We build inspection and dispensing benches in which the work stays still and a tool moves above it. We need a three-axis linear motor gantry stage: two parallel axes carry a bridge, and a third moves the tool across it.

1. Travel: at least 350 mm in both horizontal directions, with a 4 kg tool.
2. Speed: 1 m/s on either axis with that tool.
3. Duty: one full stroke out and back every 15 s on both axes, all day.
4. Return to a taught position within 5 µm.
5. A fixture 500 mm wide and 50 mm high must pass beneath the bridge, between the parallel axes.
6. Room: 1,150 mm wide, 750 mm deep and 350 mm high, wherever the axes stand, without our plugs and tool. Mass at most 55 kg.
7. Tool brackets bolt to an upright face. They use M6 on a staggered 25 mm grid or four M5 on a 150 mm square, and two 6 mm pins 70 mm apart.
8. The steel bed is flat within 0.01 mm and already drilled. Two fields lie 720 mm apart between centres, each with two rows of six M6 clearance holes at 100 mm, screwed from below. The left field has two 6 mm pins, 400 mm apart. Small threads can be added outside the fields.
9. Our servo drives give three phases from a bus of up to 330 V, 2 A lasting and 6 A peak. Their feedback ports give 5 V at 300 mA, through leads of up to 3 m.
10. If a drive fails at working speed, the axis must stop within its own ends, undamaged. Nothing may fall when power is lost.
11. Clean indoor air at 20 °C, within 2 °C. Loose screws and wire ends collect on the bed, so protection is IP30 at bed level and IP20 above it. Outside faces are wiped with alcohol.
12. The gantry runs inside our guard.
13. We need 60 a year. This is a premium product: accuracy and long service come before price.

The designer's answer:

**What the moves ask of the motors**

I size for a 5 kg tool, to leave some margin. The loaded tool carriage then comes to about 8.2 kg, and everything that moves with the bridge to about 32.5 kg. The bridge is the hard case.

I choose a motor of 27.5 N lasting and 98 N peak for all three axes. Side seals cost each base axis about 8 N, so two of them push the bridge with 180 N. That gives 180 / 32.5 = 5.5 m/s², and 1 m/s after 1 / (2 × 5.5) = 0.09 m. The tool gets 98 / 8.2 = 12 m/s².

An out-and-back stroke has four ramps of 0.18 s. Over 15 s, the two base motors average 196 × √(0.72 / 15) = 43 N rms, against 55 N lasting.

An iron-core motor would be smaller for this thrust. It also pulls its carriage toward the magnets with several times its thrust, and its force ripples at every pole. For 5 µm I prefer an ironless one. Six flat coils run between two magnet rows, in an epoxy fin 8 mm thick in a 9 mm gap, with 0.5 mm clear on each side. At 18 N/A the lasting thrust takes 1.55 A and the peak 5.5 A, both within the drives' limits.

**One stage, three times**

The cross axis could be smaller than the base axes. Three equal stages, however, give 180 sets a year instead of 60 and 120, with one set of fixtures and spares.

Each stage has a 622 × 125 mm base with two size 12 profile rails, 75 mm apart. Four long ball blocks stand 140 mm apart along the travel. The length follows from the motion: a 200 mm saddle, 400 mm of travel, 9 mm of overrun at each end and 2 mm left before each cap. A steel tape scale and an optical head measure at the carriage. Head and limit sensors are optical because they sit in the magnets' stray field.

Bellows would seal the rails well. If they fold to a sixth, 350 mm of travel leaves 70 mm of folds at each end. A stage for that travel is 620 mm long, so it would grow to 760 mm and miss the 750 mm room. I use a rigid cover instead. The carriage runs beneath it, and its wings come out through 10 mm side slots and rise to a saddle that spans the cover. On the base stages a 0.1 mm stainless band, held by magnetic rubber, closes each slot. Acetal ramps lift it 9.5 mm round the wing. The cross stage lies above the loose screws, so its slots stay open.

**Standing the bridge on edge**

The cross stage could lie flat on a plate or stand against an upright one. I compare them on the 720 mm span, with a 12.5 × 175 mm aluminium plate alone under the 170 N of stage and tool. Flat, with all of that at mid-span, it sags about 0.7 mm. Upright it is (175 / 12.5)² = 196 times stiffer, and the tool face comes out upright as asked.

The weak direction is now along the bridge's travel. At 5.5 m/s² the tool carriage pushes with 45 N and would bend the bare plate about 0.2 mm. The cross stage's 33 mm deep base, held by eight toe clamps, stiffens it. I estimate 0.03 mm for the pair, still to be tested. Four windowed gussets hold the plate upright on two feet.

The feet are rigid. A flexure under one would absorb thermal growth, but it would also soften the bridge in yaw. The price is alignment: 5 K of warming lengthens 720 mm of aluminium by 0.08 mm. One dowel in the left foot therefore places the bridge. The M6 foot screws stand in 7 mm holes, and the right foot is tightened last, at working temperature.

**Stopping a loose axis**

No axis moves vertically, so no brake is needed. A coasting axis meets hydraulic dampers of 13 J each, two at each end of a stage. The bridge meets four at once: 52 J against ½ × 32.5 × 1² = 16 J. The tool meets two: 26 J against 4 J.

They are full at 1.8 m/s for the bridge and 2.5 m/s for the tool, so the drives must trip on overspeed below that. The bridge's two drives must also trip together, or one motor goes on pushing its own end. Two full dampers load an end plate with 26 J / 8 mm = 3.3 kN. On the cross stage a dowel takes this thrust off the toe clamps.

**Cables that roll**

Pleated polyurethane bands carry the cables without links that rattle and wear. On the left, flat cables 2.5 mm thick roll on a 26.5 mm radius. On the right, round 4.2 mm cables roll on 50 mm.

The cross carrier is the awkward one. It hangs behind the bridge on a 100 mm radius. Toward the left end of travel it lifts off its tray as a free loop, and a plain band would close too tightly there. This one has bend stops that close at 45 mm, about ten cable diameters. A plain band must never replace it.

**Making sixty a year**

Bases are sawn from extruded 6061, stress relieved and milled, so that both rail seats come from one setting. The cover's section repeats over 180 pieces, so it is extruded in 6063 and only sawn and drilled. Carriages, saddles, plates and clamps are milled from 6061; at these numbers no casting tool pays. Most of their inside corners take a cutter of 2.6 or 3.5 mm radius.

Yokes are steel, nickel plated. Coils are wound, covered with aramid paper and cast in epoxy. Small guides and lead holders are milled acetal. The inlet box's lid, the cable tray and the bands' clamp bars are cut from 5052 sheet. Rails, blocks, magnets, dampers, scales, read heads, carriers and connectors are bought.

**Order of assembly**

Scale and rails go on the base first, the reference rail against its shoulder and the other clocked to it. The wired carriage is lowered onto its blocks, and the magnet track slides in over the fin. End plates, cover, bands, saddle and caps follow.

The left stage is pinned to the bed. The bridge is squared about its dowel, and the right stage is clocked from the running bridge. Then comes the cross stage, whose saddle goes on only after its toe clamps are tight, and then the connectors and carriers. The cable clamps are shut once the cables are soldered and drawn to length.

**Check against the brief**

1. Travel: met, 400 mm on both axes against 350 mm.
2. Speed: met by calculation, after 0.09 m on the bridge and 0.04 m on the tool axis.
3. Duty: met by calculation, 43 of 55 N on the bridge; the tool axis needs about 15 of 27.5 N. Coil temperature is to be tested. Long service is not shown: up to 5,760 cycles a day flex the cables, carriers and side bands, and the rigid feet load the rails sideways as the bridge warms. The rails' life must be worked out, and the flexing parts need an endurance run.
4. Return within 5 µm: missed if the air warms from 18 to 22 °C. With both feet tight, the bridge grows from its middle. At either end of travel the tool is 200 mm from there, and the aluminium outgrows the steel bed by 200 × 11 × 10⁻⁶ × 4 = 0.009 mm. A sensor on the tool carriage must measure fixed marks beside the work again as the temperature drifts, so that the controller can correct both axes; this costs some payload and cycle time. The corrected return is to be tested, with the bridge's bending and settling included.
5. Fixture: met. The saddles leave 555 mm between them for its 500 mm. The lowest points are the screw tips under the carrier tray, 64 mm above the bed, over its 50 mm.
6. Room and mass: met, 1,025 × 670 × 309 mm in 1,150 × 750 × 350 mm, and the moving bridge stays within the 670 mm. Mass is estimated at 45.5 of 55 kg, to be weighed.
7. Tool face: met for both hole patterns, but not for the pins. Their holes leave an m6 pin 0.002 mm at worst, while the spacing may be out by 0.025 mm. One of the two holes must become a slot.
8. Bed: met for both stages' screws; the right one stays unpinned so that it can be aligned. The left one's pin holes may be out by 0.05 mm in spacing, and need a slot too. The left carriers' inlet box and the right carrier's fixed end need four M4 threads added outside the fields.
9. Drives: current met, 1.55 A and 5.5 A for each motor and about 0.25 A for its feedback. Motor leads and connectors are rated 600 V or more against the 330 V bus; the windings' insulation is to be tested. The longest feedback path loses an estimated 0.2 V, and the read head needs 4.75 V. That margin is thin and is to be tested.
10. Failure: met on energy at 1 m/s, provided that the drives trip as described. Nothing can fall, since both axes are level. The end plates' M5 screws are to be tested at full damper load.
11. Protection: to be tested. Bands close the base slots; the cross stage's 10 mm slots are below IP20's 12.5 mm. Anodised aluminium and stainless band take the alcohol. Polyurethane can swell in it, so the carriers' maker must confirm the grade, or it must change.
12. Guard: needed, because the saddles close to 2 mm from the caps.
13. Volume and price: the processes suit 60 a year; not costed.

**Open points**

- The model that follows does not yet have the temperature correction of item 4, nor the slots of items 7 and 8. This holds up its release.

design.py (build123d, millimetres) builds the pieces and their assembly, and ends with product, the parts list, where each made piece names the folder of its shop programs. Its other words: bodies: what moves as one, the first standing still; joins: how the copies of a body hold; joints: a tree, each at 0 in the pose drawn; stops: copies that meet at the end of a range; followers: pushed along until they touch; order: each copy with the way it comes from, and how far; show: about six seconds of the product at work; stands: false if it is held, hung or bolted down; mounted: what a wall, door or bench holds; slings: cloth or cord fast to two bodies; bends: pressed aside as the other moves; yearly: how many are made in a year; spec: the ratings, loads, sizes and flows of such a product; drives: what moves each axis; tools: tool points with their payload; harnesses: wires and cables with their ends, holds and runs, cut to length; tolerances: datums, sizes and fits that matter, by piece. Part 1 of 4:

FILE: design.py
"""Dual-drive gantry: two sealed linear motor stages carry a bridge with a third, covered stage."""
import math
from functools import cache

from build123d import *


# ---- Shop sizes
CUTTER_R, TIGHT_R = 3.5, 2.6  # inside corners of milled pockets, and where room is short
DOWEL_FIT = 0.02  # a dowel's hole is reamed so much under its size in one piece, and over it in the other

# ---- One stage: X along the travel, +Y to the connector side, Z up from its mounting face
TRAVEL, OVERTRAVEL, DAMPER_STROKE, SPEED = 400, 1, 8, 3000
STROKE = TRAVEL / 2 + OVERTRAVEL + DAMPER_STROKE  # the dampers bottom while the saddle is still 2 from the cap

# Base
BASE_L, BASE_W, BASE_H = 622, 125, 33
END, SIDE = BASE_L / 2, BASE_W / 2
LIP_H, SLOT_TOP, SLOT_DEPTH = 4.5, 8.5, 5  # slot for the toe clamps
GROOVE_W, BASE_GROOVE_Z, BASE_GROOVE_DEPTH = 4, 26, 2.2  # groove for the magnetic strip
GROOVE_PLAY = 0.2  # room for its glue
WALL_Y, WALL_HOLE_Y, WALL_HOLE_X = 52, 57, (50, 150, 250, 300)
TROUGH_Y, TRACK_WALL_Y, FLOOR_Z = 30, -30.5, 6  # the motor's trough
LEDGE_Z, SHOULDER_H, SHOULDER_RELIEF = 29, 2, 0.3  # the rails' seats
RELIEF_Y, RELIEF_H = 20, 0.5  # between the two feet
BED_HOLE_X, BED_HOLE_Y, BED_DOWEL_X = (50, 150, 250), 50, 200
BASE_EARTH_X, BASE_EARTH_Z = 115, 12.5

# Cover, end caps and end stops
COVER_L, COVER_TOP, COVER_T = 645, 58, 3
COVER_EDGE_Z, COVER_SIDE_T = 43, 6
COVER_GROOVE_Z, COVER_GROOVE_DEPTH = 48, 3.7
COVER_SCREW_Y = 40
CAP_L, CAP_W, CAP_R = 24, 140, 10
CAP_FOOT_Z, CAP_STEP_Z, CAP_TOP = 1, 22, 62
CAP_SCREW_Y, CAP_SCREW_Z = 47.5, 12
CAP_RECESS_D, CAP_RECESS_DEPTH = 15, 3
CAP_WALL, CAP_PLAY = 3, 0.5
END_PLATE_W, END_PLATE_T, EAR_TOP = 106, 12, COVER_EDGE_Z - CAP_PLAY
END_SCREW_Y, END_SCREW_Z, END_SCREW_SEAT = 37.5, 21, 6

# Hydraulic dampers M10 x 1, two at each end, between magnet track and carriage body
DAMPER_D, DAMPER_L, DAMPER_Y, DAMPER_Z = 10, 50, 7, 37
DAMPER_ROD_D, DAMPER_ROD_IN, DAMPER_HEAD_D, DAMPER_HEAD_L = 3, 10, 6, 7
DAMPER_KEY, DAMPER_KEY_DEPTH = 4, 3
DAMPER_TIP = END + END_PLATE_T - DAMPER_L - DAMPER_STROKE - DAMPER_HEAD_L

# Size 12 miniature profile rail with long blocks (MGN12H)
RAIL_L, RAIL_W, RAIL_H, RAIL_LEAD_IN = 610, 12, 8, 0.5
RAIL_HOLES, RAIL_PITCH, RAIL_SEAT = 24, 25, 3.5
RACE_Z, RACE_R = 5.8, 1.2
BLOCK_L, BLOCK_W, BLOCK_H = 45.4, 27, 13
BLOCK_STEEL_L, RETURN_CAP_L, WIPER_T = 32.4, 4.5, 1.2
BLOCK_GAP, BLOCK_HOLES, BLOCK_TAP = 3, 20, 3.5
BLOCK_X, RAIL_Y = 70, 37.5

# Magnet track of the ironless motor
POLES, POLE_PITCH = 40, 15
MAGNET_L, MAGNET_W, MAGNET_T = 13, 35, 4
MAGNET_PLAY, MAGNET_GAP = 0.2, 9
YOKE_L, YOKE_W, YOKE_T, YOKE_RIB = POLES * POLE_PITCH, 47, 4, 0.5
SPINE_W, SPINE_H = 10, MAGNET_GAP + 2 * MAGNET_T
YOKE_Y, SPINE_Y = TRACK_WALL_Y + YOKE_W / 2, TRACK_WALL_Y + SPINE_W / 2
MAGNET_Y = TRACK_WALL_Y + YOKE_W - MAGNET_W / 2
TRACK_TOP = FLOOR_Z + 2 * YOKE_T + SPINE_H
MOTOR_Z = FLOOR_Z + YOKE_T + SPINE_H / 2
TRACK_SCREW_X, TRACK_SCREW_Y = (-220, -110, 110, 220), -24.5
YOKE_SCREW_X = (-275, -165, -55, 0, 55, 165, 275)

# Coil unit: three coils span four poles; 18 N an ampere, 2.8 ohms between leads, 12 W of heat at 27.5 N
COILS, COIL_PITCH, COIL_Y = 6, POLE_PITCH * 4 / 3, 2
COIL_TURNS, COIL_WIRE, COIL_AMPS = 136, 0.6, 1.55
COIL_L, COIL_W, COIL_T = 19.9, 42, 7.4
COIL_BUILD, COIL_EYE_R, COIL_JOINT_L = 7.8, 1.5, 32
FIN_L, FIN_T, FIN_TIP_Y = 124, 8, -19.5  # the casting in the magnet gap
SKIN_T, SKIN_TONGUE_Y = (FIN_T - COIL_T) / 2, 19
ROOT_L, ROOT_T, ROOT_Y, BOND_LINE = 126, 12, 25.5, 0.3  # the casting in the bar; a jig sets the fin from the bar's top while the glue cures
LINK_L, LINK_Y, LEAD_NOTCH_Y = 116, COIL_Y + COIL_JOINT_L / 2, 19.5  # groove for the coils' links
BAR_L, BAR_Y, BAR_Z = 130, (17.5, 27.5), (9, 30)
BAR_NECK_L, BAR_MID_Y, SHELF_RELIEF = 86, sum(BAR_Y) / 2, (14, 1)
BAR_SCREW_X = (-38, -10, 10, 38)
BAR_LEAD_X, BAR_LEAD_D = COIL_PITCH, 6
SLEEVE_D, SLEEVE_L = 7, 20  # the leads' bush
THERMISTOR_D, THERMISTOR_L, THERMISTOR_Y, THERMISTOR_HOLE = 3, 7, 20.5, 3.5  # between the middle coils, with a way out of its own, 20 from the phases'

# Hall board and junction board
HALL_PITCH = POLE_PITCH * 2 / 3
HALL_X = -(COILS - 1) / 2 * COIL_PITCH - 2 * POLE_PITCH  # switches 1, 2 and 3 turn with the voltages U-V, V-W and W-U
HALL_Y, HALL_Z = 12.5, MOTOR_Z - 1.5
HALL_L, HALL_W, HALL_T = -2 * HALL_X - BAR_L, 30, 1  # its edge lies against the coil bar's shoulder, which sets the timing
HALL_SCREW_PITCH, HALL_PLUG_Y = 21, 21
JUNCTION_L, JUNCTION_W, JUNCTION_T = 50, 36, 1.6
JUNCTION_X, JUNCTION_Y, JUNCTION_HOLES = -25, -4, (43, 29)
FEEDBACK_PLUG_X, SENSOR_PLUG_X = -5, 13
BOARD_R, BOSS_D, BOSS_H = 1, 6, 2

# Optical encoder; its two limit sensors are optical too, as the head runs in the magnet track's stray field
SCALE_L, SCALE_W, SCALE_T = 440, 8, 0.2
SCALE_Z, RIDE_HEIGHT = 20.5, 2.1
SCALE_CLAMP_L, SCALE_CLAMP_W, SCALE_CLAMP_T, SCALE_CLAMP_LAP = 12, 8, 0.8, 5
HEAD_L, HEAD_W, HEAD_H = 32, 10, 13.5
HEAD_X, HEAD_Y = 82, TROUGH_Y - SCALE_T - RIDE_HEIGHT - HEAD_W / 2  # it ends 2 inside the carriage
HEAD_TOP = SCALE_Z + HEAD_H / 2
HEAD_SCREW_PITCH, HEAD_SCREW_Y = 18, 20
HEAD_CABLE_D, HEAD_CABLE_Y = 3.3, 21
BRACKET_L, BRACKET_T, BRACKET_Y = 28, 10, (13, 23)
BRACKET_LEG_Y, BRACKET_SCREW_Y, BRACKET_SCREW_PITCH = 17.5, 16.5, 22
LIMIT_SIZE, LIMIT_OFFSET = (12, 0.1, 2), 3  # on the scale's edges
LIMIT_AT = (TRAVEL + OVERTRAVEL + LIMIT_SIZE[0]) / 2  # a limit trips before the dampers are met, and stays on through their stroke

# Saddle
SADDLE_L, SADDLE_W, SADDLE_TOP, SADDLE_T = 200, 165, 70, 10
SKIRT_Y, SKIRT_Z = 77, 24.5
GRID = 25  # table holes M6 at 25
TABLE_HOLES = [(i * GRID, j * GRID) for i in range(-3, 4) for j in range(-2, 3) if (i + j) % 2 == 0]
DOWEL_Y, DOWEL_HOLE = 35, 6 + DOWEL_FIT
DOWEL_DEPTH, DOWEL_L, DOWEL_PROUD = 7, 16, 6  # the holes are blind, so that no pin drops onto the cover
SIDE_HOLE_X, SIDE_HOLE_Z, SIDE_HOLE_DEPTH = (15, 37, 59, 81), 64, 9
RISER_SCREW_X, RISER_Y, RISER_SCREW_SEAT = (-50, 0, 50), 67.5, 61

# Carriage body
BODY_W, BODY_Z, BODY_TOP = 111, LEDGE_Z + BLOCK_H, 54
BLOCK_SCREW_SEAT = 47
WING_Z, RIB_L, RIB_Y = (34, BODY_Z), 83, 44.5  # the wings pass under the cover's edges
RISER_L, RISER_T, RISER_TOP, RISER_DOWEL_X = 112, 8, 55, -25
WELL_L, WELL_W, WELL_Z = 194, 46.5, 45  # for the junction board and the leads
BAY_L, BAY_Y = 92, 44
KEEL_L, KEEL_W = 2 * (DAMPER_TIP - OVERTRAVEL) - TRAVEL, 28  # its ends meet the dampers
DAMPER_WAY_W, DAMPER_WAY_H, DAMPER_WAY_R = 26, 1, 6.5
CHANNEL_X, CHANNEL_W, CHANNEL_Y, CHANNEL_Z = 25, 16, 45.5, 35
HALL_WINDOW, HALL_WINDOW_Y = (16, 12), 17
HEAD_WINDOW_L, HEAD_WINDOW_Y = 12, (6, 23)
EARTH_AT, EARTH_WASHER_T, EARTH_RING_T = (52, 8), 0.4, 0.8
P_CLIP_BORE, P_CLIP_T, P_CLIP_W, P_CLIP_REACH = 3.5, 1, 6, 7
FEEDBACK_CLIP, ENCODER_CLIP = (0, 33), (45, JUNCTION_Y)

# The leads' duct through the wing
LEAD_PITCH = 12
LEAD_D = {1: 3, -1: 3.9}  # over their screens: the motor lead on the duct's +X side, the feedback lead on its -X side
DUCT_PLAY, DUCT_WEB, DUCT_R = 0.2, 8, 1.6
DUCT_W, DUCT_FRONT = CHANNEL_W - 2 * DUCT_PLAY, CHANNEL_Y + DUCT_R
DUCT_BEND, DUCT_LANE = 7, 4  # the leads' inner radius, and the room beside each wall
DUCT_ENTRY, DUCT_DIP = (41.5, 41), (58.7, CHANNEL_Z + DUCT_LANE + DUCT_BEND)  # the bends' centres: out of the well, under the cover's edge
DUCT_CREST = (DUCT_DIP[0] + 2 * DUCT_BEND + DUCT_LANE, 51)  # and over the side strip
DUCT_OUT_Y, DUCT_TOP = DUCT_CREST[0] + DUCT_BEND, DUCT_CREST[1] + DUCT_BEND + DUCT_LANE
DUCT_SCREW_Y, DUCT_TONGUE_T = 40.5, 3
DUCT_SLIT_Y, DUCT_SLIT_TOP = 72.8, 53.8  # the side strip runs in the slit
LEAD_CLAMP_L, LEAD_CLAMP_T, LEAD_CLAMP_Z = 33, 7, (45, 53)
LEAD_CLAMP_PITCH, LEAD_CLAMP_SCREW_Z = 25, sum(LEAD_CLAMP_Z) / 2
LEAD_SQUEEZE = 0.2
PORT_Y, PORT_Z = 75.5, 42  # in the tool saddle's skirt

# Side seal of the base stages
STRIP_T, STRIP_Z = 0.1, (25, 53)
STRIP_LIFT, RAMP_X = 9.5, (58, 98)  # the strip's bow inside the saddle
GUIDE_Z, RAMP_PLAY = 21, 0.1
SHOE_L, SHOE_PLAY = 17, 1  # more play than base, cover and skirt can stray together
RAMP_SCREW, SHOE_SCREW = (63, 67.5), (90, 70)
STRIP_CLAMP_L, STRIP_CLAMP_T, STRIP_CLAMP_R = 11, 4, 2
STRIP_SCREW_Z, STRIP_CLAMP_RELIEF, STRIP_SLOT = (31, 39), 0.5, 2

# ---- Bridge, in the product's frame
STAGE_X = 360
PLATE_T, FOOT_L = 12.5, 175
FOOT_TOP = SADDLE_TOP + PLATE_T
FOOT_SCREWS = [(x, y) for x in (-GRID, GRID) for y in (-3 * GRID, 3 * GRID)]
# One dowel, in the left foot, places the bridge; it is squared about this pin, and the wide holes take up the span's error
FOOT_DOWEL_AT, FOOT_HOLE = (DOWEL_Y, 0), 7
BRIDGE_L, BRIDGE_H, BRIDGE_FRONT = 2 * STAGE_X + BASE_W, 175, -50
BRIDGE_MID, BRIDGE_BACK = BRIDGE_FRONT + PLATE_T / 2, BRIDGE_FRONT + PLATE_T
CROSS_Z = FOOT_TOP + BRIDGE_H / 2
NOTCH_W, NOTCH_H = 45, 20
TOP_HOLE_X = (135, 185, 260, 335, 410)
SOLE_SCREW_X, M6_SINK = (-20, 20), 7
BRIDGE_EARTH_AT = (170, -75)
CROSS_DOWEL_AT = (-BED_DOWEL_X, BED_HOLE_Y)  # it takes the dampers' thrust off the toe clamps

# Gussets
GUSSET_X = (STAGE_X - SIDE + PLATE_T / 2, 398)
GUSSET_L, GUSSET_TOP_L, GUSSET_TOE_Y = 119, 25, 104
GUSSET_ANGLE, GUSSET_R = 62.5, 6
GUSSET_BAR, GUSSET_STRUT, GUSSET_RUNG = 15, 20, (66.5, 79.5)  # the frame round its two windows
GUSSET_SCREW_Z, GUSSET_FOOT_Y = (10, 85, 160), (27, 112)

# Toe clamps of the cross stage
TOE_X = (67.5, 217.5)
TOE_L, TOE_W, TOE_T = 64, 23, 8.3
TOE_SCREW_Y, TOE_SEAT = 16, 3
TOE_REACH, TOE_HEEL, TOE_RELIEF = 4, 2.5, 0.3
CLAMP_HOLE_X = [TOE_X[0] - GRID + 2 * GRID * k for k in range(5)]

# ---- Cable carriers: width, thickness and radius of the centre line; places of the bend's centre and of the ends
LEFT_W, LEFT_T, LEFT_R = 57, 15, 26.5
LEFT_X, LEFT_BEND_Y, LEFT_END_Y = -478.5, 193, 75
RIGHT_W, CARRIER_T, RIGHT_R = 60, 24, 50
RIGHT_X, RIGHT_BEND_Y, RIGHT_END_Y = 480, -166, -17
CROSS_W, CROSS_R = 49, 100
CROSS_Y, CROSS_BEND_X, CROSS_END_X = 20, -5, 40
CROSS_FIXED_X, CROSS_STOP_R, CARRIER_WALL = 175, 45, 1.5

# Carrier ends and their cable clamps
END_FLOOR_T, CLAMP_L, CLAMP_R = 3, 12, 10
CHEEK_L, CHEEK_T, CHEEK_TOP = 34, 4, (2, -2)
COMB_L, COMB_HEEL, COMB_GAP, COMB_PITCH = 47, 5, 6, 17
RIGHT_END_SCREWS, CROSS_END_SCREWS = ((27, -12), (27, 12)), ((18, 9), (27, -9))
RIGHT_SPIGOT_L, CROSS_SPIGOT_L, SPIGOT_WALL = 18, 10, 5  # inside the band
BAND_SCREW_EDGE, BAND_SCREW_Y = 5, 12  # from the spigot's tip and its middle
BAND_CLAMP_W, BAND_CLAMP_T = 9, 2
CABLE_D, CABLE_PITCH, CABLE_SQUEEZE, CLAMP_PLAY = 4.2, 20, 0.4, 0.5
CLAMP_SCREW_X, CLAMP_SCREW_Y, CLAMP_SCREW_SEAT = 4.5, 19, -6
ACCESS_D = 6.5  # for those screws, in what the carrier ends stand on
RIGHT_LOW_Z = END_FLOOR_T + CARRIER_T / 2
RIGHT_TOP_Z = RIGHT_LOW_Z + 2 * RIGHT_R

# Arm of the right carrier
ARM_L, ARM_W, ARM_T = 68, 44, 8
ARM_Y, ARM_POST, ARM_R = 75, 14, 4
ARM_SCREW_X, ARM_SEAT = 6, 8

# Angle and perforated plate of the cross carrier
ANGLE_X, ANGLE_T, ANGLE_REAR = (40, 88), 5, -28
ANGLE_Z, ANGLE_TOP = 261, 307
DECK_L, DECK_W, DECK_T, DECK_R = 100, 62, 10, 3
DECK_X, DECK_FRONT = 62, -56
DECK_ROW_X, DECK_ROW_Y, DECK_ROW_PITCH, DECK_ROW_HOLES = 18, 16, 8.5, 10
DECK_HOLES = ((0, 14.5), (0, 29.5), (0, 44.5), (-7, 39), (7, 39))
DECK_SCREWS = ((-7, 22), (7, 22))
CROSS_TOP_Z = ANGLE_Z + DECK_T + CARRIER_T / 2
CROSS_LOW_Z = CROSS_TOP_Z - 2 * CROSS_R

# Tray and cable clips behind the bridge
TRAY_X, TRAY_Z = (-130, 220), CROSS_LOW_Z - CARRIER_T / 2
TRAY_W, TRAY_T, TRAY_FLANGE, TRAY_LIP = 92, 3, 36, 14
TRAY_SCREW_X, TRAY_SCREW_Z = (-115, 45, 205), 99
CLIP_X, CLIP_Z = (-225, -85, 55, 195), 130
CLIP_SIZE, CLIP_PITCH = (10, 26, 8), 14

# ---- Connector blocks: X along the plugs, Y out from the saddle's side
# Two-barrel blocks of the right and the cross stage
POD_X, POD_BACK, POD_WEB = (-17, 18), -11, 6
POD_MOTOR_Y, POD_MOTOR_R = 12, 11.5
POD_SIGNAL_Y, POD_SIGNAL_R = 37.5, 9.5
POD_COLLAR_L, POD_COLLAR_R = 10, 13
POD_FLANGE_W, POD_FLANGE_T = 22, 4
POD_SCREW_X, POD_SCREW_Z = 11, 17
POD_PLATE_X, POD_PLATE_H, POD_PLATE_T = (-26, 14), 56.5, 5
POD_PLATE_SCREWS = ((-21.5, 50.5), (5, 50.5))
POD_NOTCH_Y, POD_STEP_Z = (23, 28.5), -8
POD_BACK_SCREWS = ((-10, 27), (9, 27))
POD_CABLE_X, POD_CABLE_Y = 8.5, (19, 37.5)
CROSS_BORE_DEPTH, RIGHT_BORE_DEPTH = 30, 22
RIGHT_POD_X, CROSS_POD_X, CROSS_POD_Z = -29, 70, SIDE_HOLE_Z - POD_SCREW_Z
ANGLE_FRONT = BRIDGE_FRONT - (CROSS_POD_Z + POD_BACK - POD_PLATE_T)

# Flat blocks of the left carriers, and their brackets on the saddle's side
FLAT_L, FLAT_T, FLAT_R = 19, 22, 6
FLAT_Y = -LEFT_X - STAGE_X - SADDLE_W / 2
FLAT_SIGNAL_Y, FLAT_MOTOR_Y, FLAT_SCREW_Y = 14, 41, (4, 54)
FLAT_SPIGOT_L, FLAT_BORE_DEPTH, FLAT_SLOT_DEPTH = 10, 17.5, 16
FLAT_CABLE, FLAT_SLOT, FLAT_SLOT_Y = (10, 2.5), (13, 5.5), (FLAT_MOTOR_Y, 17.5)  # the flat cables and their grommets' slots
HANGER_X, HANGER_T, HANGER_EAR = LEFT_END_Y - FLAT_L / 2, 5, 11
HANGER_PITCH = 2 * (HANGER_X - SIDE_HOLE_X[1])
HANGER_L, HANGER_REACH, HANGER_SHELF_T, HANGER_PLAY = 38, 60, 8, 0.2

# Inlet box on the bed, between the left carriers' fixed ends; Y as for the blocks, Z from the bed
BOX_Y, BOX_H, BOX_BAND_Z = (3, FLAT_Y + LEFT_W / 2), 27, SIDE_HOLE_Z - 2 * LEFT_R
BOX_END_T, BOX_SIDE_T, BOX_FLOOR_T, BOX_SLOT_DEPTH = 12, 7, 3, 24
BOX_BED_HOLE, BOX_BED_SINK = (70, 29), 5
MOTOR_INLET_X, SIGNAL_INLET_X, INLET_Z = 50, 16, 16
LID_L, LID_T, LID_R, LID_SCREW_X = 130, 1.5, 2, 33

# Sockets M17 x 1 and M12 x 1, the motor sockets' liners and the grommets
MOTOR_THREAD, SIGNAL_THREAD = 17, 12
SOCKET_IN, SOCKET_OUT, SOCKET_FLANGE = 6, 8, 2
SOCKET_CUPS, INSULATOR_STEP = 5, 5
LINER_L, LINER_PLAY, LINER_GRIP = 11, 0.2, 0.08
GROMMET_D, GROMMET_L = 7, 13
GROMMET_LIP, GROMMET_LIP_T, GROMMET_GRIP = 1, 2, 0.4
POD_GROMMET_X, POD_GROMMET_SINK_D = POD_X[1] - GROMMET_LIP_T, 10

# Plugs
MOTOR_PLUG_D, MOTOR_PLUG_L = 21, 47
SIGNAL_PLUG_W, SIGNAL_PLUG_L = 15, 50
PLUG_NUT_L, PLUG_OUTLET, PLUG_SPOUT = 12, 8, 0.5
RIGHT_PLUG_TURN = 45  # the right motor plug's outlet leans outward, which gives its lead a wide bend

# ---- Screws: pitch, clearance hole, counterbore; head diameter, height and key of each kind
PITCH = {2.5: 0.45, 3: 0.5, 4: 0.7, 5: 0.8, 6: 1, 10: 1, 12: 1, 17: 1}
CLEAR = {2.5: 2.7, 3: 3.4, 4: 4.5, 5: 5.5, 6: 6.6}
WASHER_T = 0.5
SAFETY_D, SAFETY_T = {4: (7, 4.3), 5: (9, 5.3), 6: (10, 6.4)}, {4: 0.5, 5: 0.6, 6: 0.7}  # ribbed safety washers, type S
COUNTERBORE = {3: 6.5, 4: 8, 5: 10, 6: 11}
HEADS = {"ISO4762": {2.5: (4.5, 2.5, 2), 3: (5.5, 3, 2.5), 4: (7, 4, 3), 5: (8.5, 5, 4), 6: (10, 6, 5)},
         "ISO7380": {3: (5.7, 1.65, 2), 4: (7.6, 2.2, 2.5)},
         "ISO10642": {3: (6.72, 1.86, 2), 4: (8.96, 2.48, 2.5)}}

BOTH = (-1, 1)
PX, NX, PY, NY, UP, DOWN = (1, 0, 0), (-1, 0, 0), (0, 1, 0), (0, -1, 0), (0, 0, 1), (0, 0, -1)
STANDING = (Align.CENTER, Align.CENTER, Align.MIN)


# ---- Features
def span(size, middle=0):
    return middle - size / 2, middle + size / 2


def paired(values):
    return sorted(s * v for v in values for s in BOTH)


def row(count, pitch):
    return [(k - (count - 1) / 2) * pitch for k in range(count)]


def facing(way, points):
    """Places at the points, with their z along way."""
    return [Location(Plane(p, z_dir=way)) for p in points]


def slab(x, y, z, mode=Mode.ADD):
    with Locations((sum(x) / 2, sum(y) / 2, sum(z) / 2)):
        Box(abs(x[1] - x[0]), abs(y[1] - y[0]), abs(z[1] - z[0]), mode=mode)


def pad(plane, u, v, w, radius, mode=Mode.ADD):
    """A rectangle u by v with round corners on the plane, extruded from w[0] to w[1]."""
    with BuildSketch(plane.offset(w[0])) as outline:
        with Locations((sum(u) / 2, sum(v) / 2)):
            RectangleRounded(u[1] - u[0], v[1] - v[0], radius)
    extrude(outline.sketch, amount=w[1] - w[0], dir=plane.z_dir, mode=mode)


def pocket(plane, u, v, w, radius=CUTTER_R):
    pad(plane, u, v, w, radius, Mode.SUBTRACT)


def oval(plane, at, between, width, w, turn=0, mode=Mode.ADD):
    """A slot's shape on the plane, with its two centres so far apart, extruded from w[0] to w[1]."""
    with BuildSketch(plane.offset(w[0])) as outline:
        with Locations(at):
            SlotCenterToCenter(between, width, rotation=turn)
    extrude(outline.sketch, amount=w[1] - w[0], dir=plane.z_dir, mode=mode)


def profile(plane, corners, w, mode=Mode.ADD):
    """An outline of (u, v) or (u, v, radius) corners on the plane, extruded from w[0] to w[1]."""
    with BuildSketch(plane.offset(w[0])) as outline:
        Polygon(*[c[:2] for c in corners], align=None)
        for u, v, radius in (c for c in corners if len(c) == 3):
            fillet(outline.vertices().sort_by_distance((u, v, 0))[0], radius)
    extrude(outline.sketch, amount=w[1] - w[0], dir=plane.z_dir, mode=mode)


def symmetric(half):
    return [*half, *[(-c[0], *c[1:]) for c in reversed(half)]]


@cache
def turned(*outline):
    """A solid of (radius, z) corners about z."""
    with BuildPart() as part:
        with BuildSketch(Plane.XZ):
            Polygon((0, outline[0][1]), *[c for c in outline if c[0]], (0, outline[-1][1]), align=None)
        revolve(axis=Axis.Z)
    return part.part


def bore(face, points, *outline, mode=Mode.SUBTRACT):
    shape = turned(*outline)
    with Locations(*facing(face, points)):
        add(shape, mode=mode)


def boss(face, points, d, height):
    bore(face, points, (d / 2, 0), (d / 2, height), mode=Mode.ADD)


def drill(face, points, d, depth, blind=False):
    """Holes in the face that looks along `face`; a blind one ends in the drill's point."""
    bore(face, points, (d / 2, 0), (d / 2, -depth), (0, -depth - 0.3 * d * blind))


def tap(face, points, d, depth):
    """Blind threads, drilled three pitches deeper."""
    core, drilled = (d - PITCH[d]) / 2, depth + 3 * PITCH[d]
    bore(face, points, (d / 2, 0), (d / 2, -depth), (core, -depth), (core, -drilled), (0, -drilled - 0.6 * core))


def counterbore(face, points, d, sink, depth):
    bore(face, points, (COUNTERBORE[d] / 2, 0), (COUNTERBORE[d] / 2, -sink), (CLEAR[d] / 2, -sink), (CLEAR[d] / 2, -depth))


def countersink(face, points, d, depth):
    rim, hole = HEADS["ISO10642"][d][0] / 2, CLEAR[d] / 2
    bore(face, points, (rim, 0), (hole, hole - rim), (hole, -depth))


# ---- Hole patterns that two pieces share
RAIL_SCREWS = [(x, s * RAIL_Y) for s in BOTH for x in row(RAIL_HOLES, RAIL_PITCH)]
BLOCKS = [(e * BLOCK_X, s * RAIL_Y) for s in BOTH for e in BOTH]
BLOCK_TAPS = [(x, y) for x in span(BLOCK_HOLES) for y in span(BLOCK_HOLES)]
BLOCK_SCREWS = [(x + dx, y + dy) for x, y in BLOCKS for dx, dy in BLOCK_TAPS]
RISER_SCREWS = [(x, s * RISER_Y) for s in BOTH for x in RISER_SCREW_X]
JUNCTION_SCREWS = [(x, y) for x in span(JUNCTION_HOLES[0], JUNCTION_X) for y in span(JUNCTION_HOLES[1], JUNCTION_Y)]
BRACKET_SCREWS = [(x, BRACKET_SCREW_Y) for x in span(BRACKET_SCREW_PITCH, HEAD_X)]
P_CLIP_SCREWS = [(x, y - s * P_CLIP_REACH) for s, (x, y) in zip(BOTH, (FEEDBACK_CLIP, ENCODER_CLIP))]
DUCT_SCREW = (CHANNEL_X, DUCT_SCREW_Y)
COIL_PLACES = [(x, COIL_Y) for x in row(COILS, COIL_PITCH)]  # phases U, V, W, U, V, W
SKIN_PLACES = [(0, 0, -FIN_T / 2), (0, 0, COIL_T / 2)]
CORNERS = [(e, s) for s in BOTH for e in BOTH]
CLAMP_SCREWS = [(CLAMP_SCREW_X, s * CLAMP_SCREW_Y) for s in BOTH]
LID_SCREWS = [(e * LID_SCREW_X, y) for e in BOTH for y in (BOX_Y[0] + BOX_SIDE_T / 2, BOX_Y[1] - BOX_SIDE_T / 2)]
FIXING_X = END + END_PLATE_T / 2
GUIDE_H = RISER_TOP - GUIDE_Z


# ---- Stage: fixed pieces
def make_base():
    shoulder_y, shoulder_z, groove_y = RAIL_Y + RAIL_W / 2, LEDGE_Z + SHOULDER_H, SIDE - BASE_GROOVE_DEPTH
    with BuildPart() as part:
        profile(Plane.YZ, symmetric([
            (RELIEF_Y, RELIEF_H), (RELIEF_Y, 0), (SIDE, 0), (SIDE, LIP_H), (SIDE - SLOT_DEPTH, LIP_H),
            (SIDE - SLOT_DEPTH, SLOT_TOP), (SIDE, SLOT_TOP), (SIDE, BASE_GROOVE_Z), (groove_y, BASE_GROOVE_Z),
            (groove_y, BASE_GROOVE_Z + GROOVE_W), (SIDE, BASE_GROOVE_Z + GROOVE_W), (SIDE, BASE_H), (WALL_Y, BASE_H),
            (WALL_Y, shoulder_z), (shoulder_y, shoulder_z), (shoulder_y, LEDGE_Z), (TROUGH_Y, LEDGE_Z), (TROUGH_Y, FLOOR_Z)]), span(BASE_L))
        # Only the reference rail lies against its shoulder
        slab(span(BASE_L), (-shoulder_y - SHOULDER_RELIEF, -shoulder_y), (LEDGE_Z, shoulder_z), Mode.SUBTRACT)
        slab(span(BASE_L), (TRACK_WALL_Y, -TROUGH_Y), (FLOOR_Z, LEDGE_Z), Mode.SUBTRACT)  # the magnet track lies against this wall
        tap(UP, [(x, y, LEDGE_Z) for x, y in RAIL_SCREWS], 3, 7.5)
        tap(UP, [(x, s * WALL_HOLE_Y, BASE_H) for x in paired(WALL_HOLE_X) for s in BOTH], 5, 8)
        drill(UP, [(x, TRACK_SCREW_Y, FLOOR_Z) for x in TRACK_SCREW_X], 4, FLOOR_Z)
        tap(DOWN, [(x, s * BED_HOLE_Y, 0) for x in paired(BED_HOLE_X) for s in BOTH], 6, 10)
        drill(DOWN, [(e * BED_DOWEL_X, BED_HOLE_Y, 0) for e in BOTH], DOWEL_HOLE, 8, blind=True)
        tap(NY, [(BASE_EARTH_X, -SIDE, BASE_EARTH_Z)], 3, 7.5)  # earth terminal
        for e in BOTH:
            tap((e, 0, 0), [(e * END, s * END_SCREW_Y, END_SCREW_Z) for s in BOTH], 5, 12)
    return part.part


def make_cover():
    groove_y, inner_y = SIDE - COVER_GROOVE_DEPTH, SIDE - COVER_SIDE_T
    with BuildPart() as part:
        profile(Plane.YZ, symmetric([
            (inner_y, COVER_TOP - COVER_T), (inner_y, COVER_EDGE_Z), (SIDE, COVER_EDGE_Z), (SIDE, COVER_GROOVE_Z),
            (groove_y, COVER_GROOVE_Z), (groove_y, COVER_GROOVE_Z + GROOVE_W), (SIDE, COVER_GROOVE_Z + GROOVE_W),
            (SIDE, COVER_TOP, 0.5)]), span(COVER_L))
        countersink(UP, [(e * FIXING_X, s * COVER_SCREW_Y, COVER_TOP) for e, s in CORNERS], 3, COVER_T)  # under the caps
    return part.part


def make_end_plate():
    """Carries the dampers, the cover and the strips' ends inside the cap"""
    half, top, middle = END_PLATE_W / 2, COVER_TOP - COVER_T, END_PLATE_T / 2
    with BuildPart() as part:
        profile(Plane.YZ, symmetric([(half, CAP_FOOT_Z), (half, STRIP_Z[0], CUTTER_R), (SIDE, STRIP_Z[0]), (SIDE, EAR_TOP),
                                     (half, EAR_TOP, CUTTER_R), (half, top)]), (0, END_PLATE_T))
        counterbore(PX, [(END_PLATE_T, s * END_SCREW_Y, END_SCREW_Z) for s in BOTH], 5, END_PLATE_T - END_SCREW_SEAT, END_PLATE_T)
        drill(PX, [(END_PLATE_T, s * CAP_SCREW_Y, CAP_SCREW_Z) for s in BOTH], 4, END_PLATE_T)
        drill(PX, [(END_PLATE_T, s * DAMPER_Y, DAMPER_Z) for s in BOTH], DAMPER_D, END_PLATE_T)
        tap(UP, [(middle, s * COVER_SCREW_Y, top) for s in BOTH], 3, 6)
        for s in BOTH:
            tap((0, s, 0), [(middle, s * SIDE, z) for z in STRIP_SCREW_Z], 3, 7.5)
    return part.part


def make_end_cap():
    room_y, room_z, room_top = CAP_W / 2 - CAP_WALL, STRIP_Z[0] - CAP_PLAY, COVER_TOP + CAP_PLAY
    with BuildPart() as part:
        for half, heights in ((SIDE, (CAP_FOOT_Z, CAP_STEP_Z)), (CAP_W / 2, (CAP_STEP_Z, CAP_TOP))):
            profile(Plane.XY, [(0, -half), (CAP_L, -half, CAP_R), (CAP_L, half, CAP_R), (0, half)], heights)
        # Room for the end plate and the strip clamps; the clamp slots run out beneath its walls
        profile(Plane.YZ, symmetric([(CAP_W / 2, 0), (CAP_W / 2, SLOT_TOP), (SIDE - CAP_WALL, SLOT_TOP), (SIDE - CAP_WALL, room_z),
                                     (room_y, room_z, TIGHT_R), (room_y, room_top, TIGHT_R)]), (0, END_PLATE_T), Mode.SUBTRACT)
        drill(PX, [(CAP_L, s * CAP_SCREW_Y, CAP_SCREW_Z) for s in BOTH], CAP_RECESS_D, CAP_RECESS_DEPTH)
        countersink(PX, [(CAP_L - CAP_RECESS_DEPTH, s * CAP_SCREW_Y, CAP_SCREW_Z) for s in BOTH], 4, END_PLATE_T)
    return part.part


def make_damper():
    """Screwed in until its back, at z = 0, is flush with the end plate."""
    with BuildPart() as part:
        Cylinder(DAMPER_D / 2, DAMPER_L, align=STANDING)
        drill(UP, [(0, 0, DAMPER_L)], DAMPER_ROD_D + 0.06, DAMPER_ROD_IN + DAMPER_STROKE + 1)
        with BuildSketch():
            RegularPolygon(DAMPER_KEY / 2, 6, major_radius=False)
        extrude(amount=DAMPER_KEY_DEPTH, mode=Mode.SUBTRACT)
    return part.part


def make_damper_rod():
    """Its head bottoms on the damper's case, and the damper's own spring brings it back."""
    with BuildPart() as part:
        boss(UP, [(0, 0, DAMPER_L - DAMPER_ROD_IN)], DAMPER_ROD_D, DAMPER_ROD_IN + DAMPER_STROKE)
        boss(UP, [(0, 0, DAMPER_L + DAMPER_STROKE)], DAMPER_HEAD_D, DAMPER_HEAD_L)
    return part.part


def make_rail():
    with BuildPart() as part:
        Box(RAIL_L, RAIL_W, RAIL_H, align=STANDING)
        chamfer(part.edges().filter_by(Axis.X, reverse=True), RAIL_LEAD_IN)
        drill(PX, [(RAIL_L / 2, y, RACE_Z) for y in span(RAIL_W)], 2 * RACE_R, RAIL_L)
        bore(UP, [(x, 0, 0) for x in row(RAIL_HOLES, RAIL_PITCH)], (3, RAIL_H), (3, RAIL_SEAT), (1.75, RAIL_SEAT), (1.75, 0))
    return part.part


def make_ball_block():
    play, step = 0.03, 0.5
    capped = BLOCK_STEEL_L + 2 * RETURN_CAP_L
    face_x = capped / 2 + WIPER_T
    with BuildPart() as part:
        slab(span(BLOCK_STEEL_L), span(BLOCK_W), (BLOCK_GAP, BLOCK_H))
        pad(Plane.YZ, span(BLOCK_W - 2 * step), (BLOCK_GAP, BLOCK_H - step), span(capped), 1)  # return caps with their oil felts
        pad(Plane.YZ, span(BLOCK_W - 4 * step), (BLOCK_GAP + step, BLOCK_H - 2 * step), span(2 * face_x), 1)  # wipers
        for e in BOTH:
            boss((e, 0, 0), [(e * face_x, y, RAIL_H) for y in span(BLOCK_HOLES)], 3, BLOCK_L / 2 - face_x)
            drill((e, 0, 0), [(e * face_x, 0, RAIL_H + 2)], 2, WIPER_T + RETURN_CAP_L)  # oil hole
        slab(span(BLOCK_L), span(RAIL_W + 2 * play), (0, RAIL_H + play), Mode.SUBTRACT)
        boss(PX, [(-face_x, y, RACE_Z) for y in span(RAIL_W)], 2 * (RACE_R - play), 2 * face_x)  # rows of balls
        drill(UP, [(x, y, BLOCK_H) for x, y in BLOCK_TAPS], 3, BLOCK_TAP)
    return part.part


def yoke(side):
    """A back iron above or below its magnets, which lie on z = 0 between ribs; the ribs' ends locate the spine"""
    back, screw_y = (0, 0, side), TRACK_SCREW_Y - YOKE_Y
    with BuildPart() as part:
        slab(span(YOKE_L), span(YOKE_W), (0, side * YOKE_T))
        with BuildSketch():
            with Locations((0, SPINE_W / 2)):
                Rectangle(YOKE_L - POLE_PITCH, YOKE_W - SPINE_W)
            with GridLocations(POLE_PITCH, 0, POLES, 1):
                Rectangle(MAGNET_L + MAGNET_PLAY, YOKE_W, mode=Mode.SUBTRACT)
        extrude(amount=-side * YOKE_RIB)
        countersink(back, [(x, screw_y, side * YOKE_T) for x in YOKE_SCREW_X], 4, YOKE_T)
        through = [(x, screw_y, side * YOKE_T) for x in TRACK_SCREW_X]
        if back == UP:
            countersink(back, through, 4, YOKE_T)
        else:
            drill(back, through, CLEAR[4], YOKE_T)
    return part.part


def make_lower_yoke():
    return yoke(side=-1)


def make_upper_yoke():
    return yoke(side=1)


def make_yoke_spine():
    with BuildPart() as part:
        Box(YOKE_L, SPINE_W, SPINE_H, align=STANDING)
        for d, places in ((CLEAR[4], TRACK_SCREW_X), (4, YOKE_SCREW_X)):
            drill(UP, [(x, TRACK_SCREW_Y - SPINE_Y, SPINE_H) for x in places], d, SPINE_H)
    return part.part


def plain(length, width, height):
    with BuildPart() as part:
        Box(length, width, height)
    return part.part


def make_magnet():
    return plain(MAGNET_L, MAGNET_W, MAGNET_T)


def make_encoder_scale():
    return plain(SCALE_L, SCALE_T, SCALE_W)


def make_scale_clamp():
    """Bonds the scale's end, at x = 0, to the base, so that both grow alike"""
    with BuildPart() as part:
        pad(Plane.XZ, (-SCALE_CLAMP_LAP, SCALE_CLAMP_L - SCALE_CLAMP_LAP), span(SCALE_CLAMP_W), (0, SCALE_CLAMP_T), 1)
        slab((-SCALE_CLAMP_LAP, 0), (-SCALE_T, 0), span(SCALE_CLAMP_W), Mode.SUBTRACT)
    return part.part


def make_limit_marker():
    return plain(*LIMIT_SIZE)


def make_base_magnetic_strip():
    return plain(BASE_L, BASE_GROOVE_DEPTH - GROOVE_PLAY, GROOVE_W - GROOVE_PLAY)


def make_cover_magnetic_strip():
    return plain(BASE_L, COVER_GROOVE_DEPTH - GROOVE_PLAY, GROOVE_W - GROOVE_PLAY)


def inside_strip(offset):
    """All that lies within `offset` of the side strip's inner face; y = 0 is the base's side."""
    crest, foot = RAMP_X
    bend = ((foot - crest) ** 2 + STRIP_LIFT ** 2) / (4 * STRIP_LIFT)
    slope = math.asin((foot - crest) / (2 * bend))
    turn = ((crest + foot) / 2 + offset * math.sin(slope), STRIP_LIFT / 2 + offset * math.cos(slope))
    with BuildSketch() as outline:
        with BuildLine():
            Polyline((foot, offset), (COVER_L / 2, offset), (COVER_L / 2, -SIDE), (0, -SIDE), (0, STRIP_LIFT + offset), (crest, STRIP_LIFT + offset))
            TangentArc((crest, STRIP_LIFT + offset), turn, tangent=(1, 0))
            TangentArc((foot, offset), turn, tangent=(-1, 0))
        make_face()
        mirror(about=Plane.YZ)
    return outline.sketch


def make_side_strip():
    """Closes the side slot; inside the saddle it is lifted round the wing, and its slotted ends are clamped without tension"""
    width = STRIP_Z[1] - STRIP_Z[0]
    with BuildPart() as part:
        extrude(inside_strip(STRIP_T), amount=width, dir=UP)
        extrude(inside_strip(0), amount=width, dir=UP, mode=Mode.SUBTRACT)
        for at in [(e * FIXING_X, z - STRIP_Z[0]) for e in BOTH for z in STRIP_SCREW_Z]:
            oval(Plane.XZ, at, STRIP_SLOT, CLEAR[3], (-STRIP_T, 0), mode=Mode.SUBTRACT)
    return part.part


def make_strip_clamp():
    """Presses the side strip on the end plate's ear, and closes the cap beside the cover; y = 0 is its jaw"""
    with BuildPart() as part:
        profile(Plane.YZ, [(0, STRIP_Z[0]), (STRIP_CLAMP_T, STRIP_Z[0], STRIP_CLAMP_R), (STRIP_CLAMP_T, COVER_TOP, STRIP_CLAMP_R),
                           (STRIP_CLAMP_RELIEF, COVER_TOP), (STRIP_CLAMP_RELIEF, EAR_TOP), (0, EAR_TOP)], span(STRIP_CLAMP_L))
        countersink(PY, [(0, STRIP_CLAMP_T, z) for z in STRIP_SCREW_Z], 3, STRIP_CLAMP_T)
    return part.part


# ---- Stage: moving pieces
def make_carriage_body():
    """Runs under the cover on four blocks; its wings rise outside it to the saddle"""
    inner, outer = span(RISER_T, RISER_Y)
    with BuildPart() as part:
        slab(span(SADDLE_L), span(BODY_W), (BODY_Z, BODY_TOP))
        for s, relief in ((-1, SHOULDER_RELIEF), (1, 0)):  # only the reference rail's blocks lie against their shoulder
            shoulder_y, side_y = s * (RAIL_Y + BLOCK_W / 2 + relief), s * BODY_W / 2
            profile(Plane.XY, symmetric([(RIB_L / 2, s * RIB_Y), (RIB_L / 2, shoulder_y, CUTTER_R), (SADDLE_L / 2, shoulder_y), (SADDLE_L / 2, side_y),
                                         (RISER_L / 2, side_y, CUTTER_R), (RISER_L / 2, s * outer)]), WING_Z)
            slab(span(RISER_L), (s * inner, s * outer), (WING_Z[1], RISER_TOP))
        slab(span(KEEL_L), span(KEEL_W), WING_Z)
        for e in BOTH:  # the dampers pass under its ends
            pocket(Plane.XY, sorted((e * (KEEL_L / 2 + 1), e * SADDLE_L)), span(DAMPER_WAY_W), (BODY_Z, BODY_Z + DAMPER_WAY_H), DAMPER_WAY_R)
        # Well for the junction board, and the leads' channel out through the wing
        x, y, r = WELL_L / 2, WELL_W / 2, CUTTER_R
        left, right = span(CHANNEL_W, CHANNEL_X)
        profile(Plane.XY, [(-x, -y, r), (x, -y, r), (x, y, r), (BAY_L / 2, y), (BAY_L / 2, BAY_Y, r), (right, BAY_Y), (right, SIDE), (left, SIDE),
                           (left, BAY_Y), (-BAY_L / 2, BAY_Y, r), (-BAY_L / 2, y), (-x, y, r)], (WELL_Z, BODY_TOP), Mode.SUBTRACT)
        pocket(Plane.XY, (left, right), (CHANNEL_Y, SADDLE_W / 2), (CHANNEL_Z, RISER_TOP))
        pocket(Plane.XY, span(HALL_WINDOW[0], HALL_X), span(HALL_WINDOW[1], HALL_WINDOW_Y), (BODY_Z, WELL_Z))
        pocket(Plane.XY, span(HEAD_WINDOW_L, HEAD_X), HEAD_WINDOW_Y, (BODY_Z, WELL_Z))
        # The board stands on two tongues of the wall and two bosses
        near, far = span(JUNCTION_HOLES[1], JUNCTION_Y)
        tongue = symmetric([(BOSS_D + r, -y - 1), (BOSS_D + r, -y), (BOSS_D / 2, -y, r), (BOSS_D / 2, near + BOSS_D / 2, 2.5)])
        for screw_x in span(JUNCTION_HOLES[0], JUNCTION_X):
            profile(Plane((screw_x, 0, WELL_Z)), tongue, (0, BOSS_H))
            boss(UP, [(screw_x, far, WELL_Z)], BOSS_D, BOSS_H)
            drill(UP, [(screw_x, near, WELL_Z + BOSS_H)], 2.5, WELL_Z + BOSS_H - BODY_Z)
            tap(UP, [(screw_x, far, WELL_Z + BOSS_H)], 2.5, 6)
        counterbore(UP, [(*p, BODY_TOP) for p in BLOCK_SCREWS], 3, BODY_TOP - BLOCK_SCREW_SEAT, BODY_TOP - BODY_Z)
        floor = WELL_Z - BODY_Z
        drill(UP, [(0, THERMISTOR_Y, WELL_Z), *[(x, BAR_MID_Y, WELL_Z) for x in BAR_SCREW_X]], CLEAR[4], floor)
        drill(UP, [(BAR_LEAD_X, BAR_MID_Y, WELL_Z)], SLEEVE_D + 1, floor)
        drill(UP, [(*p, WELL_Z) for p in BRACKET_SCREWS], CLEAR[4], floor)  # oversize, to set the read head's gap and yaw
        drill(UP, [(*p, WELL_Z) for p in (DUCT_SCREW, P_CLIP_SCREWS[0])], 3, floor)
        tap(UP, [(*p, WELL_Z) for p in (EARTH_AT, P_CLIP_SCREWS[1])], 3, 6)
        tap(UP, [(*p, RISER_TOP) for p in RISER_SCREWS], 4, 11.5)
        drill(UP, [(RISER_DOWEL_X, s * RISER_Y, RISER_TOP) for s in BOTH], 4 - DOWEL_FIT, 9, blind=True)
    return part.part


def saddle(sealed):
    """Spans the cover and carries the load; its skirts hide the wings."""
    edge, under, inner = SADDLE_W / 2, SADDLE_TOP - SADDLE_T, RISER_Y - RISER_T / 2
    with BuildPart() as part:
        profile(Plane.YZ, symmetric([(inner, under), (inner, RISER_TOP), (SKIRT_Y, RISER_TOP), (SKIRT_Y, SKIRT_Z),
                                     (edge, SKIRT_Z), (edge, SADDLE_TOP)]), span(SADDLE_L))
        drill(UP, [(*p, SADDLE_TOP) for p in TABLE_HOLES], 6, SADDLE_T)
        drill(UP, [(0, s * DOWEL_Y, SADDLE_TOP) for s in BOTH], DOWEL_HOLE, DOWEL_DEPTH, blind=True)
        tap(UP, [(e * 3 * GRID, s * 3 * GRID, SADDLE_TOP) for e, s in CORNERS], 5, 8)
        counterbore(UP, [(*p, SADDLE_TOP) for p in RISER_SCREWS], 4, SADDLE_TOP - RISER_SCREW_SEAT, SADDLE_TOP - RISER_TOP)
        tap(PY, [(x, edge, SIDE_HOLE_Z) for x in paired(SIDE_HOLE_X)], 4, SIDE_HOLE_DEPTH)
        drill(DOWN, [(RISER_DOWEL_X, s * RISER_Y, RISER_TOP) for s in BOTH], 4 + DOWEL_FIT, 5.5, blind=True)
        guides = (RAMP_SCREW, SHOE_SCREW) if sealed else (SHOE_SCREW,)
        tap(DOWN, [(e * x, s * y, RISER_TOP) for e, s in CORNERS for x, y in guides], 3, 7)
        if sealed:  # it lifts off the leads' duct; threads for lead clamp, connector blocks and carrier arm
            pocket(Plane.XZ, span(CHANNEL_W, CHANNEL_X), (0, DUCT_TOP + DUCT_PLAY), (-edge, -SIDE), TIGHT_R)
            drill(PY, [(x, edge, LEAD_CLAMP_SCREW_Z) for x in span(LEAD_CLAMP_PITCH, CHANNEL_X)], 3, edge - SKIRT_Y)
            tap(PY, [(e * (HANGER_X + HANGER_PITCH / 2), edge, SIDE_HOLE_Z) for e in BOTH], 4, SIDE_HOLE_DEPTH)
            drill(PY, [(RIGHT_POD_X + e * POD_SCREW_X, edge, SIDE_HOLE_Z - POD_SCREW_Z) for e in BOTH], 4, edge - SKIRT_Y)
            tap(UP, [(e * ARM_SCREW_X, ARM_Y, SADDLE_TOP) for e in BOTH], 4, 9.5)
        else:  # the leads come out behind the plugs
            pocket(Plane.XZ, span(CHANNEL_W, CHANNEL_X), (0, PORT_Z), (-edge, -SKIRT_Y))
    return part.part


def make_base_saddle():
    return saddle(sealed=True)


def make_tool_saddle():
    return saddle(sealed=False)


def make_strip_ramp():
    """Lifts the side strip off its magnets; the origin is on its screw"""
    x, y = RAMP_SCREW
    with BuildPart() as part:
        slab((RISER_L / 2 + 1 - x, sum(RAMP_X) / 2 - 1 - x), (RISER_Y - RISER_T / 2 - y, SKIRT_Y - y), span(GUIDE_H))
        extrude(Pos(-x, SIDE - y) * inside_strip(-RAMP_PLAY), amount=GUIDE_H, both=True, mode=Mode.INTERSECT)
        Hole(CLEAR[3] / 2)
    return part.part


def make_strip_shoe():
    """Closes the saddle's end and leads the side strip back to its magnets; the origin is on its screw."""
    x, y = SHOE_SCREW
    with BuildPart() as part:
        slab((SADDLE_L / 2 - SHOE_L - x, SADDLE_L / 2 - x), (SIDE - y, SKIRT_Y - y), span(GUIDE_H))
        extrude(Pos(-x, SIDE - y) * inside_strip(STRIP_T + SHOE_PLAY), amount=GUIDE_H, both=True, mode=Mode.SUBTRACT)
        Hole(CLEAR[3] / 2)
    return part.part

def make_coil():
    with BuildPart() as part:
        with BuildSketch():
            RectangleRounded(COIL_L, COIL_W, COIL_EYE_R + COIL_BUILD)
            RectangleRounded(COIL_L - 2 * COIL_BUILD, COIL_W - 2 * COIL_BUILD, COIL_EYE_R, mode=Mode.SUBTRACT)
        extrude(amount=COIL_T / 2, both=True)
    return part.part


def make_coil_skin():
    """Aramid paper, glued on each face of the coils: it insulates them and centres them in the mould; its tongue reaches into the root"""
    with BuildPart() as part:
        profile(Plane.XY, symmetric([(FIN_L / 2, FIN_TIP_Y), (FIN_L / 2, BAR_Y[0]), (LINK_L / 2, BAR_Y[0]), (LINK_L / 2, SKIN_TONGUE_Y)]), (0, SKIN_T))
    return part.part


def coil_pack():
    """The six coils, glued side by side between their two skins before they are cast."""
    coil, skin = make_coil(), make_coil_skin()
    with BuildPart() as part:
        with Locations(*COIL_PLACES):
            add(coil)
        slab(span((COILS - 1) * COIL_PITCH + COIL_BUILD), span(COIL_JOINT_L, COIL_Y), span(COIL_T))  # the joints, and the eyes, which no resin reaches
        with Locations(*SKIN_PLACES):
            add(skin)
    return part.part


def make_thermistor():
    """With its two insulating sleeves."""
    with BuildPart() as part:
        Cylinder(THERMISTOR_D / 2, THERMISTOR_L, align=STANDING)
    return part.part


def link_groove(mode):
    """Room for the coils' links, the star point and the thermistor, with a notch for the phases' leads and one for the thermistor's."""
    slab(span(LINK_L), (LINK_Y, ROOT_Y), span(COIL_T), mode)
    slab(span(2 * BAR_LEAD_D, BAR_LEAD_X), (LEAD_NOTCH_Y, ROOT_Y), (0, ROOT_T / 2), mode)
    slab(span(2 * THERMISTOR_D), (THERMISTOR_Y - THERMISTOR_D / 2, ROOT_Y), (0, ROOT_T / 2), mode)


def make_coil_casting():
    """Epoxy, moulded to size: the fin's rim between the skins, and the root that is bonded into the bar's pocket"""
    pack = coil_pack()
    with BuildPart() as part:
        slab(span(FIN_L), (FIN_TIP_Y, BAR_Y[0]), span(FIN_T))
        pad(Plane.XZ, span(ROOT_L), span(ROOT_T), (-ROOT_Y, -BAR_Y[0]), CUTTER_R)
        link_groove(Mode.SUBTRACT)
        add(pack, mode=Mode.SUBTRACT)
    return part.part


def make_coil_potting():
    """Poured through the lead bush once the unit is wired: it embeds the coils' heads, the links, the joints and the thermistor"""
    pack, thermistor = coil_pack(), make_thermistor()
    with BuildPart() as part:
        link_groove(Mode.ADD)
        add(pack, mode=Mode.SUBTRACT)
        with Locations((0, THERMISTOR_Y, -COIL_T / 2)):
            add(thermistor, mode=Mode.SUBTRACT)
    return part.part


def make_coil_bar():
    """Takes thrust and heat from the coils to the carriage; its shelf carries the Hall board"""
    low, high = BAR_Z
    shelf_x = HALL_X - HALL_L / 2
    with BuildPart() as part:
        profile(Plane.XZ, [(shelf_x, low), (BAR_L / 2, low), (BAR_L / 2, high), (BAR_NECK_L / 2, high, CUTTER_R), (BAR_NECK_L / 2, BODY_Z),
                           (-BAR_NECK_L / 2, BODY_Z), (-BAR_NECK_L / 2, high, CUTTER_R), (-BAR_L / 2, high), (-BAR_L / 2, HALL_Z),
                           (shelf_x, HALL_Z)], (-BAR_Y[1], -BAR_Y[0]))
        pocket(Plane.XZ, span(ROOT_L + 2 * BOND_LINE), span(ROOT_T + 2 * BOND_LINE, MOTOR_Z), (-ROOT_Y, -BAR_Y[0]))
        slab(span(SHELF_RELIEF[0], HALL_X), BAR_Y, (HALL_Z - SHELF_RELIEF[1], HALL_Z), Mode.SUBTRACT)  # clear of the board's tracks
        tap(UP, [(x, BAR_MID_Y, BODY_Z) for x in BAR_SCREW_X], 4, 8.5)
        drill(UP, [(BAR_LEAD_X, BAR_MID_Y, BODY_Z)], SLEEVE_D, BODY_Z - MOTOR_Z - COIL_T / 2)
        drill(UP, [(0, THERMISTOR_Y, BODY_Z)], THERMISTOR_HOLE, BODY_Z - MOTOR_Z)
        drill(UP, [(x, BAR_MID_Y, HALL_Z) for x in span(HALL_SCREW_PITCH, HALL_X)], 2.5, HALL_Z - low)
    return part.part


def make_hall_board():
    """Three Hall switches, 10 apart, reach into the magnet gap"""
    with BuildPart() as part:
        pad(Plane.XY, span(HALL_L), span(HALL_W), (0, HALL_T), BOARD_R)
        drill(UP, [(x, BAR_MID_Y - HALL_Y, HALL_T) for x in span(HALL_SCREW_PITCH)], CLEAR[2.5], HALL_T)
    return part.part


def make_junction_board():
    """Gathers read head, Hall board and thermistor into the feedback lead"""
    with BuildPart() as part:
        pad(Plane.XY, span(JUNCTION_L), span(JUNCTION_W), (0, JUNCTION_T), BOARD_R)
        with GridLocations(*JUNCTION_HOLES, 2, 2):
            Hole(CLEAR[2.5] / 2)
    return part.part
